**Kick-off: sealed guitar tuning peg**

Guitar makers who fit three pegs on each side of the headstock want a closed, mid-priced peg that holds pitch and needs no care. This project covers one hand, 300,000 a year. Cost matters, but the peg must not feel cheap.

**Fitting**
- The headstock is 13 to 16 mm thick, with a 10 mm through hole. Hole centres are 35 mm apart and up to 15 mm from the edge.
- The guitar maker fits the peg with hand tools and drills nothing more than one small pilot hole.
- Apart from the knob, it stands no more than 12 mm behind the headstock.
- The knob turns at least 4 mm clear of the headstock's edge, with at least 8 mm for fingers between neighbouring knobs.
- One peg with its mounting parts weighs no more than 45 g, so that the neck does not dip.

**Playing**
- Strings are up to 1.5 mm thick and pull with up to 150 N. The string is fixed 6 to 12 mm above the front of the wood.
- One turn of the string post takes 15 to 20 turns of the knob.
- Pitch holds with the hand off the knob, whichever way the string is wound.
- At full pull the knob needs no more than 0.15 N m.
- With the string slack, the knob has no more than 10 degrees of lost motion.
- The player can set how stiffly the knob turns, using an ordinary screwdriver.

**Life**
- The peg meets dust, sweat and room temperatures. It is lubricated for life.
- It survives a 100 N knock anywhere on the knob, as when a guitar falls against a stand.
- Its outside is bright, to match other guitar hardware.

Processes and suppliers are open. Please come back with a layout, the sums behind it and a plain list of anything that falls short.

The designer's answer:

**What the string asks for**

The string pulls with 150 N. On a 6 mm post that is 150 × 3 = 450 N mm, or 0.45 N m. A thicker post raises this torque and leaves less room for a support inside the 10 mm hole, so I stay at 6 mm.

The string also pulls the post sideways, well in front of the wood. The knob must turn easily, yet nothing may turn back when the hand leaves it.

**A gear that must not run backwards**

A planetary gear inside the knob would be compact. But at 18:1 the string sends 450 / 18 = 25 N mm back to the knob, and pitch would then depend on a brake. A worm can lock by itself.

I choose one start and 18 teeth, which gives 18:1. A two-start worm of the same size would need 36 teeth, and its lead angle would be 9.5 degrees. Greased metal with a friction of 0.1 holds only up to about 5.7 degrees.

With module 0.5 and a 5.95 mm pitch diameter, the lead angle is atan(0.5 / 5.95) = 4.8 degrees. Module 0.6 on the same outside diameter gives stronger teeth, but raises the angle to 6.0 degrees and the wheel from 10.3 to 12.4 mm. Module 0.5 stays.

The wheel's pitch radius is 4.5 mm, so the worm takes 450 / 4.5 = 100 N along its axis.

**Fitting the gear behind the wood**

The worm lies beside the post, 7.625 mm from its axis, and points out past the headstock's edge. The depth behind the wood adds up as follows:

- bearing floor, 2.9 mm
- end play, 0.12 mm
- wheel, 4.5 mm
- screw head, 2.1 mm
- gap, 0.63 mm
- cap, 0.35 mm

That makes 10.6 mm.

The knob sweeps a larger radius than the worm's 5.2 mm distance from the wood, so it must sit beyond the edge. A neck carries its seat to 20 mm from the post's axis.

**Carrying the side pull at the front**

If the housing alone held the post, the string would act about 25 mm from a journal with 2.4 mm of bearing length. The force at the journal's front end would exceed 1,600 N. The bushing that clamps the peg therefore also supports the post, in a 6.1 mm bore at the front of the wood.

With 13 mm wood the string hole is 7.8 mm beyond the bushing's front edge. Bending there is 150 × 7.8 = 1,170 N mm, or about 55 MPa in the 6 mm section, which brass carries.

The bushing has an M8 x 0.75 thread and a 12 mm shank. In 16 mm wood it reaches 3.7 mm into the barrel's thread, chamfers included. In 13 mm wood it stops 0.6 mm before the thread ends. A washer spreads the clamping force, because the 10 mm hexagon barely covers the hole.

A tab on the housing takes one wood screw, 12.2 mm from the post. It can hold the full reaction torque with 450 / 12.2 = 37 N.

**Thrust both ways, and a feel that can be set**

Winding direction decides which way the worm is pushed. One way, its shoulder bears on an acetal washer under the roof of its bore. The other way, the button screw pulls the button onto a spring washer and a second acetal washer on top of the neck.

The same screw sets the feel. It pinches the neck between the two acetal washers with about 30 N, an estimate. The drag is then 2 × 30 × 0.1 × 2.75 = 17 N mm. The spring washer is 0.53 mm high when free and 0.4 mm when set, so it follows 0.13 mm of wear.

The button must slide for this to work. Stem and socket share a 0.5 degree taper with 0.1 mm of play, and the stem ends 0.6 mm short of the socket's floor.

**Materials and processes at 300,000 a year**

- **Housing:** die-cast zinc, polished and chromed. One casting gives body, neck, barrel and tab. It needs draft, and a parting that steps up to the neck's middle. Bearings, cap seat and thread are machined, since casting cannot hold 0.05 mm of play.
- **Worm:** free-cutting steel, turned and chased in one holding, then nickel plated because its foot is open below. Run-out grooves free the tool at both ends of the thread.
- **Wheel:** brass, turned, broached and hobbed straight through.
- **Post and bushing:** brass, turned and chromed. The post's shoulders are undercut so that they seat flat.
- **Button:** acrylic, moulded over two core pins. It holds roughly 2.4 cm³, about 3 g. In zinc it would weigh about 16 g and take the peg past 45 g.
- **Inner washers:** moulded acetal, and hardened spring steel for the bowed one.
- **Cap and face washer:** pressed from aluminium and steel strip.

The M2.5 button and wheel screws, the 2.2 mm tab screw and the lithium grease are bought.

**Order of assembly**

1. Put the thrust washer on the worm, grease both, and feed them into the housing from below.
2. Add the friction washer, the spring washer and the button.
3. Drive the button screw until the spring is flat, then back it off 40 degrees. At 0.45 mm pitch this opens 0.05 mm.
4. Twist the wheel into mesh from the back.
5. Push the post through the barrel into the wheel, and fix it with the wheel screw and locking compound.
6. Dose 0.15 g of grease, turn the post once each way, and press the cap flush.
7. Pack the bushing, face washer and tab screw loose.

**Checked against the brief**

- **Wood 13 to 16 mm, 10 mm hole:** met. The barrel is 0.2 mm loose at its root, but its draft opens this to 0.5 mm at the mouth, so the barrel centres poorly there.
- **One pilot hole, hand tools:** met, with a 10 mm spanner for the bushing, and a screwdriver and one pilot hole for the tab screw.
- **Depth behind the wood:** met, 10.6 mm without the knob, which sweeps to about 18 mm behind the wood as it turns.
- **Knob clear of the edge:** met, 5 mm.
- **Room between knobs:** met, over 9 mm.
- **Mass:** met, 37 g.
- **String size and height:** met. The hole is 2 mm across and lies 7.2 to 10.2 mm above the wood.
- **Turns:** met, 18.
- **Holding pitch, both ways:** not yet shown. At a friction of 0.1 the thread locks, 4.8 against 5.7 degrees, but below tan 4.8° = 0.084 it relies on the washers' drag. It needs a test at 150 N, greased and shaken, wound each way. If it creeps, the worm needs a smaller lead angle.
- **Knob torque:** to be tested. At a friction of 0.1 I estimate 0.12 to 0.14 N m, depending on the winding direction. With 40% more friction it would be 0.17 to 0.2 N m and miss. Friction must then come down at the washers and the post, not in the thread, which needs it to lock.
- **Lost motion:** missed, and not only at the ends of the tolerances: an ordinary unit whose button slips reaches about 7.5 + 5 = 12.5 degrees. Tooth backlash alone is 0.025 / 1.571 × 360 = 5.7 degrees before plating. With the bearings I estimate 7.5 degrees, and up to 10.5 in the worst units. A dragging post adds more, up to 0.05 / 1.571 × 360 = 11.5 degrees before plating if it shifts right across its bearing, and so does the socket's play on the flats, about 5 degrees, if the button slips under its screw's head. Before release, tooth backlash, the post's bearing play and the socket's play must all come down, without binding, until even the worst units stay within 10 degrees, dragging post included. The model doesn't have these reductions yet: it still has all three plays at their larger size. The closer socket must still slide on the stem, since one that wedges on the taper strains the acrylic, so its fit belongs in the drop test.
- **Adjustable feel:** met. From flat spring to no pressure, the button screw turns (0.53 − 0.35) / 0.45 × 360 = 144 degrees.
- **Knock:** to be tested. At the knob's far end, 100 N × 20.6 mm puts about 283 MPa on the stem's flatted section, which cold-drawn steel should carry. The acrylic round the socket needs a drop test.
- **Dust, sweat and grease life:** to be tested. Close fits and grease do the sealing, with no rubber.
- **Bright outside:** met, with chrome and polished aluminium round a pearl button. Only the edges of the two washers on the neck are dull.
- **Cost:** not costed. Part prices and assembly time at 300,000 a year are still to be worked out, and samples must show that the peg doesn't feel cheap.

These weak spots remain:

- The straight-hobbed brass wheel touches the worm on a small patch. At full pull its flanks bed in, and the tooth root yields locally on first loading. Bronze or a throated wheel would cost more, but one of them must come in before release unless a sum for the bedded teeth shows that the yielding stops and repeated tuning doesn't crack them.
- In the direction that loads the neck washers, the spring goes flat as the string first comes up. The knob gives about 11 degrees, once.
- The bushing's wall is under 0.5 mm below its thread, so tightening is limited to 2.5 N m, which the packing must state.
- Only 0.56 mm of zinc separates the cap's seat from the worm's bore.

design.py (build123d, millimetres) builds the pieces and their assembly, and ends with product, the parts list, where each made piece names the folder of its shop programs. Its other words: bodies: what moves as one, the first standing still; joins: how the copies of a body hold; joints: a tree, each at 0 in the pose drawn; holds_by: the pair that keeps a setting, or hand, or load; flexible: thin and springy; couples: gears, screws, belts and cables; order: each copy with the way it comes from, and how far; show: about six seconds of the product at work; stands: false if it is held, hung or bolted down; mounted: what a wall, door or bench holds; beside: lies by the product; part_of: the larger machine; in_place: wound, tied or threaded where it sits; yearly: how many are made in a year; spec: the ratings, loads, sizes and flows of such a product; lead: screwed in along its way.

FILE: design.py
"""Sealed guitar tuning machine, 18:1, with the bushing, washer and screw that are packed with it."""
from math import acos, atan, cos, degrees, pi, radians, sin, tan

from build123d import *


# Reamed bearings, and the play of worm and post in them before plating
WORM_BORE, POST_BORE, PLAY = 7, 5, 0.05

# Worm gear, single start, right-handed; the brass wheel has slanted teeth, which bed in on the worm
MODULE, TEETH, SHIFT, PRESSURE, BACKLASH = 0.5, 18, 0.3, 20, 0.025  # backlash before the worm is plated
WORM_D = WORM_BORE - PLAY
LEAD = pi * MODULE
WORM_PITCH_D, WORM_ROOT_D = WORM_D - 2 * MODULE, WORM_D - 4.5 * MODULE
LEAD_ANGLE = degrees(atan(MODULE / WORM_PITCH_D))
WHEEL_D = MODULE * (TEETH + 2 + 2 * SHIFT)
CENTRES = (WORM_PITCH_D + MODULE * TEETH) / 2 + SHIFT * MODULE  # held to +/-0.01

# Housing: the origin is on the post's axis in the face that lies on the headstock
BODY_R, BODY_T, BODY_LEFT, BACK_R, EDGE_R = 8, 10.6, 12.3, 4.6, 0.4
DRAFT, CORE_DRAFT = 1, 2
WORM_X, WORM_Y = -CENTRES, -5.2
NECK_FOOT_D, NECK_TOP_D, NECK_TOP, NECK_EDGE_R = 8.7, 7.3, 18, 0.5
PAD_H, PAD_W = 0.25, 12
TAB_REACH, TAB_ANGLE, TAB_R, TAB_ROOT_R, TAB_T, TAB_HOLE = 12.2, 47, 2.8, 6, 2, 2.8
BARREL_D, BARREL_L = 9.8, 8.5  # for the standard 10 mm headstock hole
BUSH_THREAD, BUSH_PITCH, BARREL_THREAD_L = 8, 0.75, 7.3  # M8 x 0.75
BARREL_FLOOR, BARREL_MOUTH_D = 0, 8.2
CHAMBER_D, CHAMBER_FLOOR, BOSS_D, BOSS_FACE = 11.8, -1.8, 7.2, -2.9
NECK_BORE, POCKET_D, ROOF = 4.5, 6.8, 7
CAP_SEAT_D, CAP_MOUTH_D, CAP_LEAD_IN = 13, 13.3, 30  # angle
CAP_H, CAP_T, CAP_GRIP = 1.5, 0.35, 0.06  # the cap is flush when its rim meets the floor of its seat
CAP_R = 0.7

# The wheel's flatted hole, and the post's end that keys into it
KEY_HOLE_D, KEY_HOLE_AF, KEY_PLAY, KEY_CHAMFER = 4.5, 3.55, 0.03, 0.6
KEY_D, KEY_AF = KEY_HOLE_D - KEY_PLAY, KEY_HOLE_AF - KEY_PLAY

# The button's flatted socket, and the stem's end of the same taper, which slides in it as the screw is set
SOCKET_D, SOCKET_AF, STEM_PLAY, STEM_TAPER, STEM_CHAMFER, FLATS_R = 4.5, 3.7, 0.1, 0.5, 0.5, 2
STEM_D, STEM_AF = SOCKET_D - STEM_PLAY, SOCKET_AF - STEM_PLAY

# Screws for button and wheel
SCREW_D, SCREW_PITCH = 2.5, 0.45
BUTTON_SCREW_L, BUTTON_HEAD_D, BUTTON_HEAD_H = 12, 4.5, 1.7  # JIS B 1111 M2.5
WHEEL_SCREW_L, WHEEL_HEAD_D, WHEEL_HEAD_H = 5, 5, 2.1  # ISO 7045 M2.5
TAP_DRILL, TAP_DEPTH, DRILL_DEPTH = 2.05, 6, 7.2
CHAMFER = 0.2

# Washers on the worm's stem
WASHER_BORE = 4.6
THRUST_D, THRUST_T = 6.5, 0.8
FRICTION_D, FRICTION_T = 7.1, 1.6
SPRING_D, SPRING_T, SPRING_FITTED, SPRING_FREE = 7, 0.35, 0.4, 0.53

# Button: a half moon with bulging faces; heights from its seat
BUTTON_Z = NECK_TOP + FRICTION_T + SPRING_FITTED
BUTTON_W, BUTTON_H, BUTTON_T, BUTTON_TIP_T = 25.5, 20, 7.6, 3.4
BUTTON_SIDE = [(6, 0), (10.5, 1.2), (BUTTON_W / 2, 6), (11.7, 11.5), (8.4, 16.8)]
RIM_CROWN, BUTTON_EDGE_R = 0.5, 1
HEAD_RECESS_D, HEAD_SEAT = 4.7, 18.6
SOCKET_DEPTH, SCREW_HOLE = 11.5, 2.7

# Worm shaft: heights from the post's axis
WORM_FOOT, WORM_HALF, RUN_OUT = -7.6, 2.6, 2.4
WORM_SHOULDER, RUN_OUT_D = ROOF - THRUST_T, WORM_ROOT_D - 0.2
TRAVEL = 0.6  # left for the button screw to take up
STEM_TOP, STEM_FLATS = BUTTON_Z + SOCKET_DEPTH - TRAVEL, BUTTON_Z - TRAVEL

# Post and wheel: lengths from the housing's mounting face
POST_D, POST_RIM, POST_DOME = 6, 26.8, 0.8
STRING_AT, STRING_HOLE, STRING_CHAMFER_D, WAIST_D, WAIST_L = 23.2, 2, 2.8, 4.2, 6
JOURNAL_D, END_PLAY, WHEEL_W = POST_BORE - PLAY, 0.12, 4.5
UNDERCUT_W, UNDERCUT_DEPTH = 0.5, 0.15  # at both shoulders, so that they seat flat
WHEEL_FRONT = BOSS_FACE - END_PLAY
WHEEL_BACK = WHEEL_FRONT - WHEEL_W
POST_END = WHEEL_BACK + 0.2  # short of the wheel's face, so that the screw clamps the wheel
GREASE_BACK, GREASE_GAP = 1.2, 0.1

# Mounting parts for a headstock 13 to 16 thick; they lie loose until the tuner goes on a guitar
BUSH_AF, BUSH_HEAD, BUSH_L, BUSH_BORE, BUSH_CHAMFER = 10, 1.6, 12, 6.1, 0.5
FACE_D, FACE_BORE, FACE_T = 14.5, 8.2, 0.8
TAB_SCREW_D, TAB_SCREW_L, TAB_SCREW_POINT, TAB_SCREW_HEAD_D, TAB_SCREW_HEAD_H = 2.2, 9.5, 1.8, 4.2, 1.8

TAB_AT = (TAB_REACH * cos(radians(TAB_ANGLE)), -TAB_REACH * sin(radians(TAB_ANGLE)))
AXIS_Z = TAB_R - TAB_AT[1]
LYING = degrees(atan((TAB_SCREW_HEAD_D - TAB_SCREW_D) / 2 / (TAB_SCREW_L - TAB_SCREW_POINT)))
UP = (Align.CENTER, Align.CENTER, Align.MIN)
DOWN = (Align.CENTER, Align.CENTER, Align.MAX)


def flatted(d, across):
    """A circle with two flats, which face along Y."""
    with BuildSketch() as section:
        Circle(d / 2)
        Rectangle(d, across, mode=Mode.INTERSECT)
    return section.sketch


def on_stem(size, z):
    """Half of a size of the stem's tapered end, at the height z."""
    return size / 2 - (z - BUTTON_Z) * tan(radians(STEM_TAPER))


def housing_blank():
    """The housing's outside, with the cored gear chamber, tab hole and lead-ins."""
    with BuildPart() as housing:
        with BuildSketch(Plane.XZ):
            Circle(BODY_R)
            Rectangle(BODY_LEFT, 2 * BODY_R, align=(Align.MAX, Align.CENTER))
        extrude(amount=BODY_T, taper=DRAFT)
        fillet(housing.faces().sort_by(Axis.Y)[0].edges().sort_by(Axis.X)[0], BACK_R)
        fillet(housing.faces().sort_by(Axis.Y)[0].edges().sort_by(Axis.X)[1:], EDGE_R)
        # Screw tab
        with BuildSketch(Plane.XZ):
            with BuildLine():
                flare = degrees(acos((TAB_ROOT_R - TAB_R) / TAB_REACH))
                sides = [Vector(1, 0).rotate(Axis.Z, -TAB_ANGLE + a) for a in (flare, 0, -flare)]
                nose = ThreePointArc(*[Vector(TAB_AT) + s * TAB_R for s in sides])
                Polyline(nose @ 1, sides[2] * TAB_ROOT_R, sides[0] * TAB_ROOT_R, nose @ 0)
            make_face()
        tab = extrude(amount=TAB_T, taper=2 * DRAFT, mode=Mode.PRIVATE)
        add(tab.fillet(EDGE_R, tab.faces().sort_by(Axis.Y)[0].edges()))
        with BuildSketch(Plane.XZ):
            with Locations(TAB_AT):
                Circle(TAB_HOLE / 2)
        extrude(amount=TAB_T, taper=-2 * CORE_DRAFT, mode=Mode.SUBTRACT)
        fillet(housing.edges(Select.LAST).filter_by(GeomType.CIRCLE).sort_by(Axis.Y)[0], CHAMFER)
        # Low pad under the neck, where the die's parting steps up to the neck's middle
        with BuildSketch(Plane.XZ.offset(CHAMFER - WORM_Y)):
            with Locations((0, BODY_R + PAD_H)):
                Rectangle(PAD_W, 1.5, align=(Align.MAX, Align.MAX))
        pad = extrude(amount=WORM_Y - CHAMFER, taper=CORE_DRAFT, mode=Mode.PRIVATE)
        add(pad.fillet(CHAMFER, pad.faces().sort_by(Axis.Z)[-1].edges().sort_by(Axis.Y)[:3]))
        # Neck
        with Locations((WORM_X, WORM_Y, ROOF)):
            Cone(NECK_FOOT_D / 2, NECK_TOP_D / 2, NECK_TOP - ROOF, align=UP)
        fillet(housing.faces().sort_by(Axis.Z)[-1].edges(), NECK_EDGE_R)
        # Barrel
        with BuildSketch(Plane.XZ):
            Circle(BARREL_D / 2)
        extrude(amount=-BARREL_L, taper=DRAFT)
        # Gear chamber round the post's bearing boss
        with BuildSketch(Plane.XZ.offset(BODY_T)):
            Circle(CHAMBER_D / 2)
        chamber = extrude(amount=-BODY_T - CHAMBER_FLOOR, taper=CORE_DRAFT, mode=Mode.PRIVATE)
        add(chamber.fillet(EDGE_R, chamber.faces().sort_by(Axis.Y)[-1].edges()), mode=Mode.SUBTRACT)
        with BuildSketch(Plane.XZ.offset(-CHAMBER_FLOOR)):
            Circle(BOSS_D / 2)
        extrude(amount=CHAMBER_FLOOR - BOSS_FACE, taper=2 * CORE_DRAFT)
        # Lead-ins for the cap and the bushing
        for plane, d, angle in ((Plane.ZX.offset(-BODY_T), CAP_MOUTH_D, CAP_LEAD_IN), (Plane.XZ.offset(-BARREL_L), BARREL_MOUTH_D, 45)):
            with BuildSketch(plane):
                Circle(d / 2)
            extrude(amount=1, taper=angle, mode=Mode.SUBTRACT)
    return housing.part


def make_housing():
    with BuildPart() as housing:
        add(housing_blank())
        with Locations(Plane.XZ.offset(BODY_T)):
            Cylinder(CAP_SEAT_D / 2, CAP_H, align=DOWN, mode=Mode.SUBTRACT)
            Hole(POST_BORE / 2)
        # Barrel: thread for the bushing, tap-drill size below it
        with Locations(Plane.ZX.offset(BARREL_L)):
            Cylinder(BUSH_THREAD / 2, BARREL_THREAD_L, align=DOWN, mode=Mode.SUBTRACT)
            Cylinder((BUSH_THREAD - BUSH_PITCH) / 2, BARREL_L - BARREL_FLOOR, align=DOWN, mode=Mode.SUBTRACT)
        # Worm bore from below, with the thrust washer's pocket under its roof
        with Locations((WORM_X, WORM_Y, WORM_SHOULDER + CHAMFER)):
            Cylinder(WORM_BORE / 2, 2 * BODY_R, align=DOWN, mode=Mode.SUBTRACT)
        with Locations((WORM_X, WORM_Y, ROOF)):
            Cylinder(POCKET_D / 2, THRUST_T, align=DOWN, mode=Mode.SUBTRACT)
            Cylinder(NECK_BORE / 2, NECK_TOP, align=UP, mode=Mode.SUBTRACT)
    return housing.part


def cup(d, height, corner):
    """A solid round with its bottom edge rounded."""
    with BuildPart() as form:
        Cylinder(d / 2, height, align=UP)
        fillet(form.edges().sort_by(Axis.Z)[0], corner)
    return form.part


def make_cap():
    with BuildPart() as cap:
        add(cup(CAP_SEAT_D + CAP_GRIP, CAP_H, CAP_R))
        with Locations((0, 0, CAP_T)):
            add(cup(CAP_SEAT_D + CAP_GRIP - 2 * CAP_T, CAP_H, CAP_R - CAP_T), mode=Mode.SUBTRACT)
    return cap.part


def tapped_hole():
    """The M2.5 hole in the end of worm and post, from z = 0 down."""
    point = TAP_DRILL / 2 / tan(radians(59))
    with BuildPart() as hole:
        with BuildSketch(Plane.XZ):
            Polygon((0, 0), (0, -DRILL_DEPTH - point), (TAP_DRILL / 2, -DRILL_DEPTH), (TAP_DRILL / 2, -TAP_DEPTH),
                    (SCREW_D / 2, -TAP_DEPTH), (SCREW_D / 2, 0), align=None)
        revolve(axis=Axis.Z)
    return hole.part


def groove_half_width(r):
    """Half the axial width of the worm's groove at radius r."""
    return LEAD / 4 + (r - WORM_PITCH_D / 2) * tan(radians(PRESSURE))


def make_worm():
    root, crest, neck, end = WORM_ROOT_D / 2, WORM_D / 2, RUN_OUT_D / 2, WORM_HALF + RUN_OUT
    # One turn of the groove, repeated along the thread
    with BuildPart() as turn:
        with BuildSketch(Plane.XZ):
            Polygon(*[(r, s * groove_half_width(r)) for r, s in ((root, -1), (crest + 0.1, -1), (crest + 0.1, 1), (root, 1))], align=None)
        sweep(path=Helix(LEAD, LEAD, root), is_frenet=True)
    with BuildPart() as thread:
        Cylinder(crest, 2 * WORM_HALF, rotation=(0, 0, 45))
        for k in range(-3, 3):
            with Locations((0, 0, k * LEAD)):
                add(turn.part, mode=Mode.SUBTRACT)
    with BuildPart() as worm:
        # Foot journal, core, upper journal and stem
        with BuildSketch(Plane.XZ) as profile:
            Polygon((0, WORM_FOOT), (crest, WORM_FOOT), (crest, -end), (neck, -end), (neck, end), (crest, end),
                    (crest, WORM_SHOULDER), (STEM_D / 2, WORM_SHOULDER), (STEM_D / 2, BUTTON_Z), (on_stem(STEM_D, STEM_TOP), STEM_TOP),
                    (0, STEM_TOP), align=None)
            corners = [level.sort_by(Axis.X)[-1] for level in profile.vertices().group_by(Axis.Y)]
            chamfer([corners[0], corners[-3]], CHAMFER)
            chamfer(profile.vertices().group_by(Axis.Y)[-1].sort_by(Axis.X)[-1], STEM_CHAMFER)
        revolve(axis=Axis.Z)
        add(thread.part)
        # Tapered flats, which run out with the cutter's radius
        with BuildSketch(Plane.YZ):
            SlotCenterPoint(*[(on_stem(STEM_AF, z) + FLATS_R, z) for z in (STEM_TOP, STEM_FLATS)], 2 * FLATS_R)
            mirror(about=Plane.YZ)
        extrude(amount=STEM_D, both=True, mode=Mode.SUBTRACT)
        with Locations((0, 0, STEM_TOP)):
            add(tapped_hole(), mode=Mode.SUBTRACT)
    return worm.part


def wheel_outline():
    """Involute teeth, one of them on +X."""
    pitch_r, alpha = MODULE * TEETH / 2, radians(PRESSURE)
    base, tip, root = pitch_r * cos(alpha), WHEEL_D / 2, WHEEL_D / 2 - 2.25 * MODULE
    half = (LEAD / 2 + 2 * SHIFT * MODULE * tan(alpha) - BACKLASH) / (2 * pitch_r) + tan(alpha) - alpha

    def flank(r, side, tooth):
        roll = acos(base / r)
        angle = 2 * pi * tooth / TEETH + side * (half - tan(roll) + roll)
        return r * cos(angle), r * sin(angle)

    radii = [base + (tip - base) * (k / 5) ** 1.5 for k in range(6)]
    with BuildSketch() as outline:
        with BuildLine():
            for n in range(TEETH):
                for side in (-1, 1):
                    Spline([flank(r, side, n) for r in radii])
                RadiusArc(flank(tip, -1, n), flank(tip, 1, n), -tip)
                ThreePointArc(flank(base, 1, n), Vector(root, 0).rotate(Axis.Z, 360 * (n + 0.5) / TEETH), flank(base, -1, n + 1))
        make_face()
    return outline.face()


def make_wheel():
    twist = degrees(WHEEL_W * tan(radians(LEAD_ANGLE)) / (MODULE * TEETH / 2))
    back = wheel_outline().rotate(Axis.Z, twist * (WHEEL_BACK - WORM_Y) / WHEEL_W)
    with BuildPart() as wheel:
        add(Solid.extrude_linear_with_rotation(back, (0, 0, 0), (0, 0, WHEEL_W), twist))
        with BuildSketch(Plane.XZ) as blank:
            Rectangle(WHEEL_D / 2 + CHAMFER, WHEEL_W, align=Align.MIN)
            chamfer(blank.vertices().group_by(Axis.X)[-1], 2 * CHAMFER)
        revolve(axis=Axis.Z, mode=Mode.INTERSECT)
        extrude(flatted(KEY_HOLE_D, KEY_HOLE_AF), WHEEL_W, mode=Mode.SUBTRACT)
    return wheel.part


def make_post():
    r, waist = POST_D / 2, (STRING_AT - WAIST_L / 2, STRING_AT + WAIST_L / 2)
    with BuildPart() as post:
        with BuildSketch(Plane.XZ):
            with BuildLine():
                Polyline((0, POST_RIM + POST_DOME), (0, POST_END), (KEY_D / 2 - KEY_CHAMFER, POST_END), (KEY_D / 2, POST_END + KEY_CHAMFER),
                         (KEY_D / 2, WHEEL_FRONT), (JOURNAL_D / 2, WHEEL_FRONT), (JOURNAL_D / 2, BARREL_FLOOR), (r, BARREL_FLOOR), (r, waist[0]))
                ThreePointArc((r, waist[0]), (WAIST_D / 2, STRING_AT), (r, waist[1]))
                Line((r, waist[1]), (r, POST_RIM))
                TangentArc((0, POST_RIM + POST_DOME), (r, POST_RIM), tangent=(1, 0))
            make_face()
            with Locations((KEY_D / 2 - UNDERCUT_DEPTH, WHEEL_FRONT), (JOURNAL_D / 2 - UNDERCUT_DEPTH, BARREL_FLOOR)):
                Rectangle(r, UNDERCUT_W, align=(Align.MIN, Align.MAX), mode=Mode.SUBTRACT)
        revolve(axis=Axis.Z)
        with Locations(*[(0, s * (KEY_AF / 2 + 1), WHEEL_FRONT) for s in (1, -1)]):
            Box(KEY_D, 2, WHEEL_W, align=DOWN, mode=Mode.SUBTRACT)
        with Locations(Location((0, 0, POST_END), (180, 0, 0))):
            add(tapped_hole(), mode=Mode.SUBTRACT)
        # String hole, chamfered at both mouths
        with BuildSketch(Plane.XY.offset(STRING_AT)):
            throat = (WAIST_D - STRING_CHAMFER_D + STRING_HOLE) / 2
            flare = STRING_HOLE / 2 + r - throat
            Polygon((0, -r), (flare, -r), (STRING_HOLE / 2, -throat), (STRING_HOLE / 2, throat), (flare, r), (0, r), align=None)
        revolve(axis=Axis((0, 0, STRING_AT), (0, 1, 0)), mode=Mode.SUBTRACT)
    return post.part


def button_blank():
    """The button without its holes."""
    with BuildPart() as button:
        # Rim, crowned from the middle toward both faces
        for y, inset in ((-BUTTON_T / 2 - 0.2, RIM_CROWN), (0, 0), (BUTTON_T / 2 + 0.2, RIM_CROWN)):
            with BuildSketch(Plane.XZ.offset(y)):
                with BuildLine():
                    side = [(0, -0.3), *BUTTON_SIDE, (0, BUTTON_H)]
                    ring = side + [(-x, z) for x, z in side[-2:0:-1]]
                    across, high = 1 - 2 * inset / BUTTON_W, 1 - inset / BUTTON_H
                    Spline([(x * across, z * high + inset / 4) for x, z in ring], periodic=True)
                make_face()
        loft()
        # Bulging faces
        with BuildSketch(Plane.XY.offset(-1)):
            with BuildLine():
                x = BUTTON_W / 2 + 0.5
                for s in (1, -1):
                    ThreePointArc((-x, s * BUTTON_TIP_T / 2), (0, s * BUTTON_T / 2), (x, s * BUTTON_TIP_T / 2))
                    Line((s * x, -BUTTON_TIP_T / 2), (s * x, BUTTON_TIP_T / 2))
            make_face()
        extrude(amount=BUTTON_H + 2, mode=Mode.INTERSECT)
        fillet([e for e in button.edges() if abs(e.center().Y) > 1], BUTTON_EDGE_R)
        # Flat seat
        split(bisect_by=Plane.XY)
    return button.part


def button_socket():
    """The room for the stem and the screw's shank, which narrows from the seat upward."""
    with BuildPart() as socket:
        extrude(flatted(SOCKET_D, SOCKET_AF), SOCKET_DEPTH, taper=STEM_TAPER)
        with BuildSketch(Plane.XY.offset(HEAD_SEAT)):
            Circle(SCREW_HOLE / 2)
        extrude(amount=SOCKET_DEPTH - HEAD_SEAT, taper=-DRAFT)
    return socket.part


def button_recess(height):
    """The room for the screw's head."""
    with BuildPart() as recess:
        with BuildSketch(Plane.XY.offset(HEAD_SEAT)):
            Circle(HEAD_RECESS_D / 2)
        extrude(amount=height, taper=-DRAFT)
    return recess.part


def make_button():
    with BuildPart() as button:
        add(button_blank())
        add([button_socket(), button_recess(BUTTON_HEAD_H)], mode=Mode.SUBTRACT)
    return button.part


def ring(d, bore, thickness):
    with BuildPart() as washer:
        with BuildSketch():
            Circle(d / 2)
            Circle(bore / 2, mode=Mode.SUBTRACT)
        extrude(amount=thickness)
    return washer.part


def make_thrust_washer():
    return ring(THRUST_D, WASHER_BORE, THRUST_T)


def make_friction_washer():
    return ring(FRICTION_D, WASHER_BORE, FRICTION_T)


def make_face_washer():
    return ring(FACE_D, FACE_BORE, FACE_T)


def make_spring_washer():
    """Bowed washer, as squeezed by the button screw: it presses with about 30 N, and springs back from flat.
    Its smooth crown slides on the friction washer; its tips turn with the button."""
    r, bow = SPRING_D / 2, SPRING_FITTED - SPRING_T
    with BuildPart() as washer:
        with BuildSketch(Plane.XZ):
            with BuildLine():
                for z in (0, SPRING_T):
                    ThreePointArc((-r, z + bow), (0, z), (r, z + bow))
                for x in (-r, r):
                    Line((x, bow), (x, SPRING_FITTED))
            make_face()
        extrude(amount=SPRING_D, both=True)
        add(ring(SPRING_D, WASHER_BORE, SPRING_FREE), mode=Mode.INTERSECT)
    return washer.part


def make_bushing():
    """The head stands on z = 0. The thread runs out short of it, and the plain shank centres the face washer."""
    r, end = BUSH_THREAD / 2, BUSH_HEAD + BUSH_L
    with BuildPart() as bushing:
        with BuildSketch(Plane.XZ):
            Polygon((BUSH_BORE / 2, 0), (BUSH_AF / 2, 0), (BUSH_AF / 2 + 1, tan(radians(30))), (BUSH_AF / 2 + 1, BUSH_HEAD),
                    (r, BUSH_HEAD), (r, end - BUSH_CHAMFER), (r - BUSH_CHAMFER, end), (BUSH_BORE / 2, end), align=None)
        revolve(axis=Axis.Z)
        with BuildSketch():
            RegularPolygon(BUSH_AF / 2, 6, major_radius=False)
        extrude(amount=end, mode=Mode.INTERSECT)
    return bushing.part

def make_grease():
    """The dose that lies round and behind the wheel's teeth, up to the worm; its film on flanks, journals and washers is left out."""
    with BuildPart() as grease:
        with BuildSketch(Plane.XZ.offset(GREASE_BACK - WHEEL_BACK)):
            Circle(CHAMBER_D / 2 - (BODY_T + WHEEL_BACK - GREASE_BACK) * tan(radians(CORE_DRAFT)))
        extrude(amount=-WHEEL_W - GREASE_BACK, taper=CORE_DRAFT)
        with Locations(Plane.ZX.offset(WHEEL_BACK - GREASE_GAP)):
            Cylinder(WHEEL_D / 2 + GREASE_GAP, BODY_T, align=UP, mode=Mode.SUBTRACT)
            Cylinder(WHEEL_HEAD_D / 2 + GREASE_GAP, BODY_T, mode=Mode.SUBTRACT)
        with Locations((WORM_X, WORM_Y, 0)):
            Cylinder(WORM_BORE / 2 + GREASE_GAP, 2 * BODY_R, mode=Mode.SUBTRACT)
    return grease.part

def pan_screw(d, length, head_d, head_h, tip_d, tip_l):
    """Pan head with a cross recess; the head bears on z = 0."""
    with BuildPart() as screw:
        with BuildSketch(Plane.XZ):
            with BuildLine():
                Polyline((0, head_h), (0, -length), (tip_d / 2, -length), (d / 2, tip_l - length), (d / 2, 0), (head_d / 2, 0), (head_d / 2, 0.55 * head_h))
                TangentArc((0, head_h), (head_d / 2, 0.55 * head_h), tangent=(1, 0))
            make_face()
        revolve(axis=Axis.Z)
        for plane in (Plane.XZ, Plane.YZ):
            with BuildSketch(plane):
                Polygon((-0.3 * head_d, head_h), (-0.1 * head_d, 0.3 * head_h), (0.1 * head_d, 0.3 * head_h), (0.3 * head_d, head_h), align=None)
            extrude(amount=0.06 * head_d, both=True, mode=Mode.SUBTRACT)
    return screw.part


def make_button_screw():
    return pan_screw(SCREW_D, BUTTON_SCREW_L, BUTTON_HEAD_D, BUTTON_HEAD_H, 1.9, 0.3)


def make_wheel_screw():
    return pan_screw(SCREW_D, WHEEL_SCREW_L, WHEEL_HEAD_D, WHEEL_HEAD_H, 1.9, 0.3)


def make_tab_screw():
    return pan_screw(TAB_SCREW_D, TAB_SCREW_L, TAB_SCREW_HEAD_D, TAB_SCREW_HEAD_H, 0.4, TAB_SCREW_POINT)


def on_worm(z):
    return Location((WORM_X, WORM_Y, AXIS_Z + z))


def on_post(y, way=1):
    return Location((0, y, AXIS_Z), (-90 * way, 0, 0))


if __name__ == "__main__":
    assembly = Compound(children=[
        Location((0, 0, AXIS_Z)) * make_housing(),  # Housing-1
        on_post(-BODY_T) * make_cap(),  # Back cap-1
        on_worm(0) * make_worm(),  # Worm shaft-1
        on_worm(WORM_SHOULDER) * make_thrust_washer(),  # Thrust washer-1
        on_worm(NECK_TOP) * make_friction_washer(),  # Friction washer-1
        on_worm(NECK_TOP + FRICTION_T) * make_spring_washer(),  # Spring washer-1
        on_worm(BUTTON_Z) * make_button(),  # Button-1
        on_worm(BUTTON_Z + HEAD_SEAT) * make_button_screw(),  # Button screw-1
        on_post(0) * make_post(),  # String post-1
        on_post(WHEEL_BACK) * make_wheel(),  # Worm wheel-1
        on_post(WHEEL_BACK, -1) * make_wheel_screw(),  # Wheel screw-1
        Location((0, 0, AXIS_Z)) * make_grease(),  # Grease-1
        Location((-21, 58, 0)) * make_bushing(),  # Bushing-1
        Location((-10, 67, 0)) * make_face_washer(),  # Face washer-1
        Location((-4, 56, TAB_SCREW_HEAD_D / 2 * cos(radians(LYING))), (0, 90 - LYING, 0)) * make_tab_screw(),  # Tab screw-1
    ])

WORM_AT, POST_AT = [WORM_X, WORM_Y, AXIS_Z], [0, WORM_Y, AXIS_Z]
STRING_PULL = 150  # newtons
product = {
    "name": "Sealed guitar tuning machine",
    "yearly": 300000,
    "part_of": "guitar",
    "pieces": {
        "Housing": {"folder": "housing", "material": "zinc", "finish": "chrome"},
        "Back cap": {"folder": "back_cap", "material": "aluminium 3003-H14", "finish": "aluminium"},
        "Worm shaft": {"folder": "worm_shaft", "material": "free-cutting steel 11SMnPb30", "finish": "nickel"},
        "Thrust washer": {"folder": "thrust_washer", "material": "acetal (POM)", "finish": "white plastic"},
        "Friction washer": {"folder": "friction_washer", "material": "acetal (POM)", "finish": "#77777a plastic"},
        "Spring washer": {"folder": "spring_washer", "material": "spring steel", "finish": "blackened steel", "flexible": True},
        "Button": {"folder": "button", "material": "acrylic", "finish": "#d8cfca plastic"},
        "Button screw": {"bought": f"JIS B 1111 pan head screw M2.5x{BUTTON_SCREW_L} with locking patch", "material": "steel", "finish": "chrome",
                         "threads": [{"male": True, "d": SCREW_D, "pitch": SCREW_PITCH, "from": [0, 0, 0], "to": [0, 0, -BUTTON_SCREW_L]}]},
        "String post": {"folder": "string_post", "material": "brass C360", "finish": "chrome"},
        "Worm wheel": {"folder": "worm_wheel", "material": "brass C360", "finish": "brass"},
        "Wheel screw": {"bought": f"ISO7045 M2.5x{WHEEL_SCREW_L}"},
        "Grease": {"bought": "lithium grease NLGI 2, one dose", "material": "grease", "finish": "#d9b25f plastic", "grams": 0.15},
        "Bushing": {"folder": "bushing", "material": "brass C360", "finish": "chrome"},
        "Face washer": {"folder": "face_washer", "material": "steel DC01", "finish": "chrome"},
        "Tab screw": {"bought": f"TAPPING {TAB_SCREW_D}x{TAB_SCREW_L}", "finish": "chrome"},  # a pan-head wood screw
    },
    # The three washers on the stem are not keyed and may turn with either neighbour
    "bodies": {
        "housing": ["Housing-1", "Back cap-1", "Thrust washer-1", "Friction washer-1", "Grease-1"],
        "worm": ["Worm shaft-1", "Spring washer-1", "Button-1", "Button screw-1"],
        "post": ["String post-1", "Worm wheel-1", "Wheel screw-1"],
    },
    "joins": [["Back cap-1", "Housing-1", "press"],
              ["Wheel screw-1", "String post-1", "glue"]],  # thread-locking compound
    "joints": [
        {"name": "button", "type": "hinge", "on": "housing", "moves": "worm", "at": WORM_AT, "axis": [0, 0, 1],
         "holds_by": ["Spring washer-1", "Friction washer-1"]},  # their drag holds the button; the self-locking worm holds the string
        {"name": "post", "type": "hinge", "on": "housing", "moves": "post", "at": POST_AT, "axis": [0, 1, 0]},
    ],
    "couples": [{"follows": "post", "drive": "button", "ratio": -1 / TEETH, "between": ["Worm wheel-1", "Worm shaft-1"]}],
    "order": [
        {"put": ["Housing-1"]},
        {"group": "worm", "steps": [{"put": ["Worm shaft-1"]}, {"put": ["Thrust washer-1"], "from": [0, 0, 1], "travel": 27}]},
        {"put": ["@worm"], "from": [0, 0, -1], "travel": 45},  # thread, journals and thrust washer greased
        {"put": ["Friction washer-1"], "from": [0, 0, 1], "travel": 15},  # greased on both faces
        {"put": ["Spring washer-1"], "from": [0, 0, 1], "travel": 19},
        {"put": ["Button-1"], "from": [0, 0, 1], "travel": 24},
        {"put": ["Button screw-1"], "from": [0, 0, 1], "travel": 40},  # run down until the spring washer is flat, then backed off 40 degrees
        {"put": ["Worm wheel-1"], "from": [0, -1, 0], "travel": 10, "lead": LEAD * TEETH / tan(radians(LEAD_ANGLE)), "at": POST_AT},
        {"put": ["String post-1"], "from": [0, 1, 0], "travel": 18},  # journal greased
        {"put": ["Wheel screw-1"], "from": [0, -1, 0], "travel": 18},
        {"put": ["Grease-1"], "in_place": "poured"},  # from a dosing needle, and worked in by one turn of the post each way
        {"put": ["Back cap-1"], "from": [0, -1, 0], "travel": 30},
        {"put": ["Bushing-1", "Face washer-1", "Tab screw-1"], "from": [0, 1, 0], "travel": 30},
    ],
    "show": [{"move": {"button": 1620}, "seconds": 4.5, "steady": True}, {"move": {"button": 1440}, "seconds": 1.5}],
    "stands": False,
    "mounted": ["Housing-1"],
    "beside": ["Bushing-1", "Face washer-1", "Tab screw-1"],
    "spec": {
        "grams": 37,
        "work": [{"drive": "button", "by": "finger", "out": "post", "newtons": STRING_PULL * POST_D / 2}],
        "loads": [{"joint": "post", "newton_metres": STRING_PULL * POST_D / 2000},
                  {"on": "Button-1", "newtons": 100, "way": [0, 1, 0]}],  # a knock
    },
}
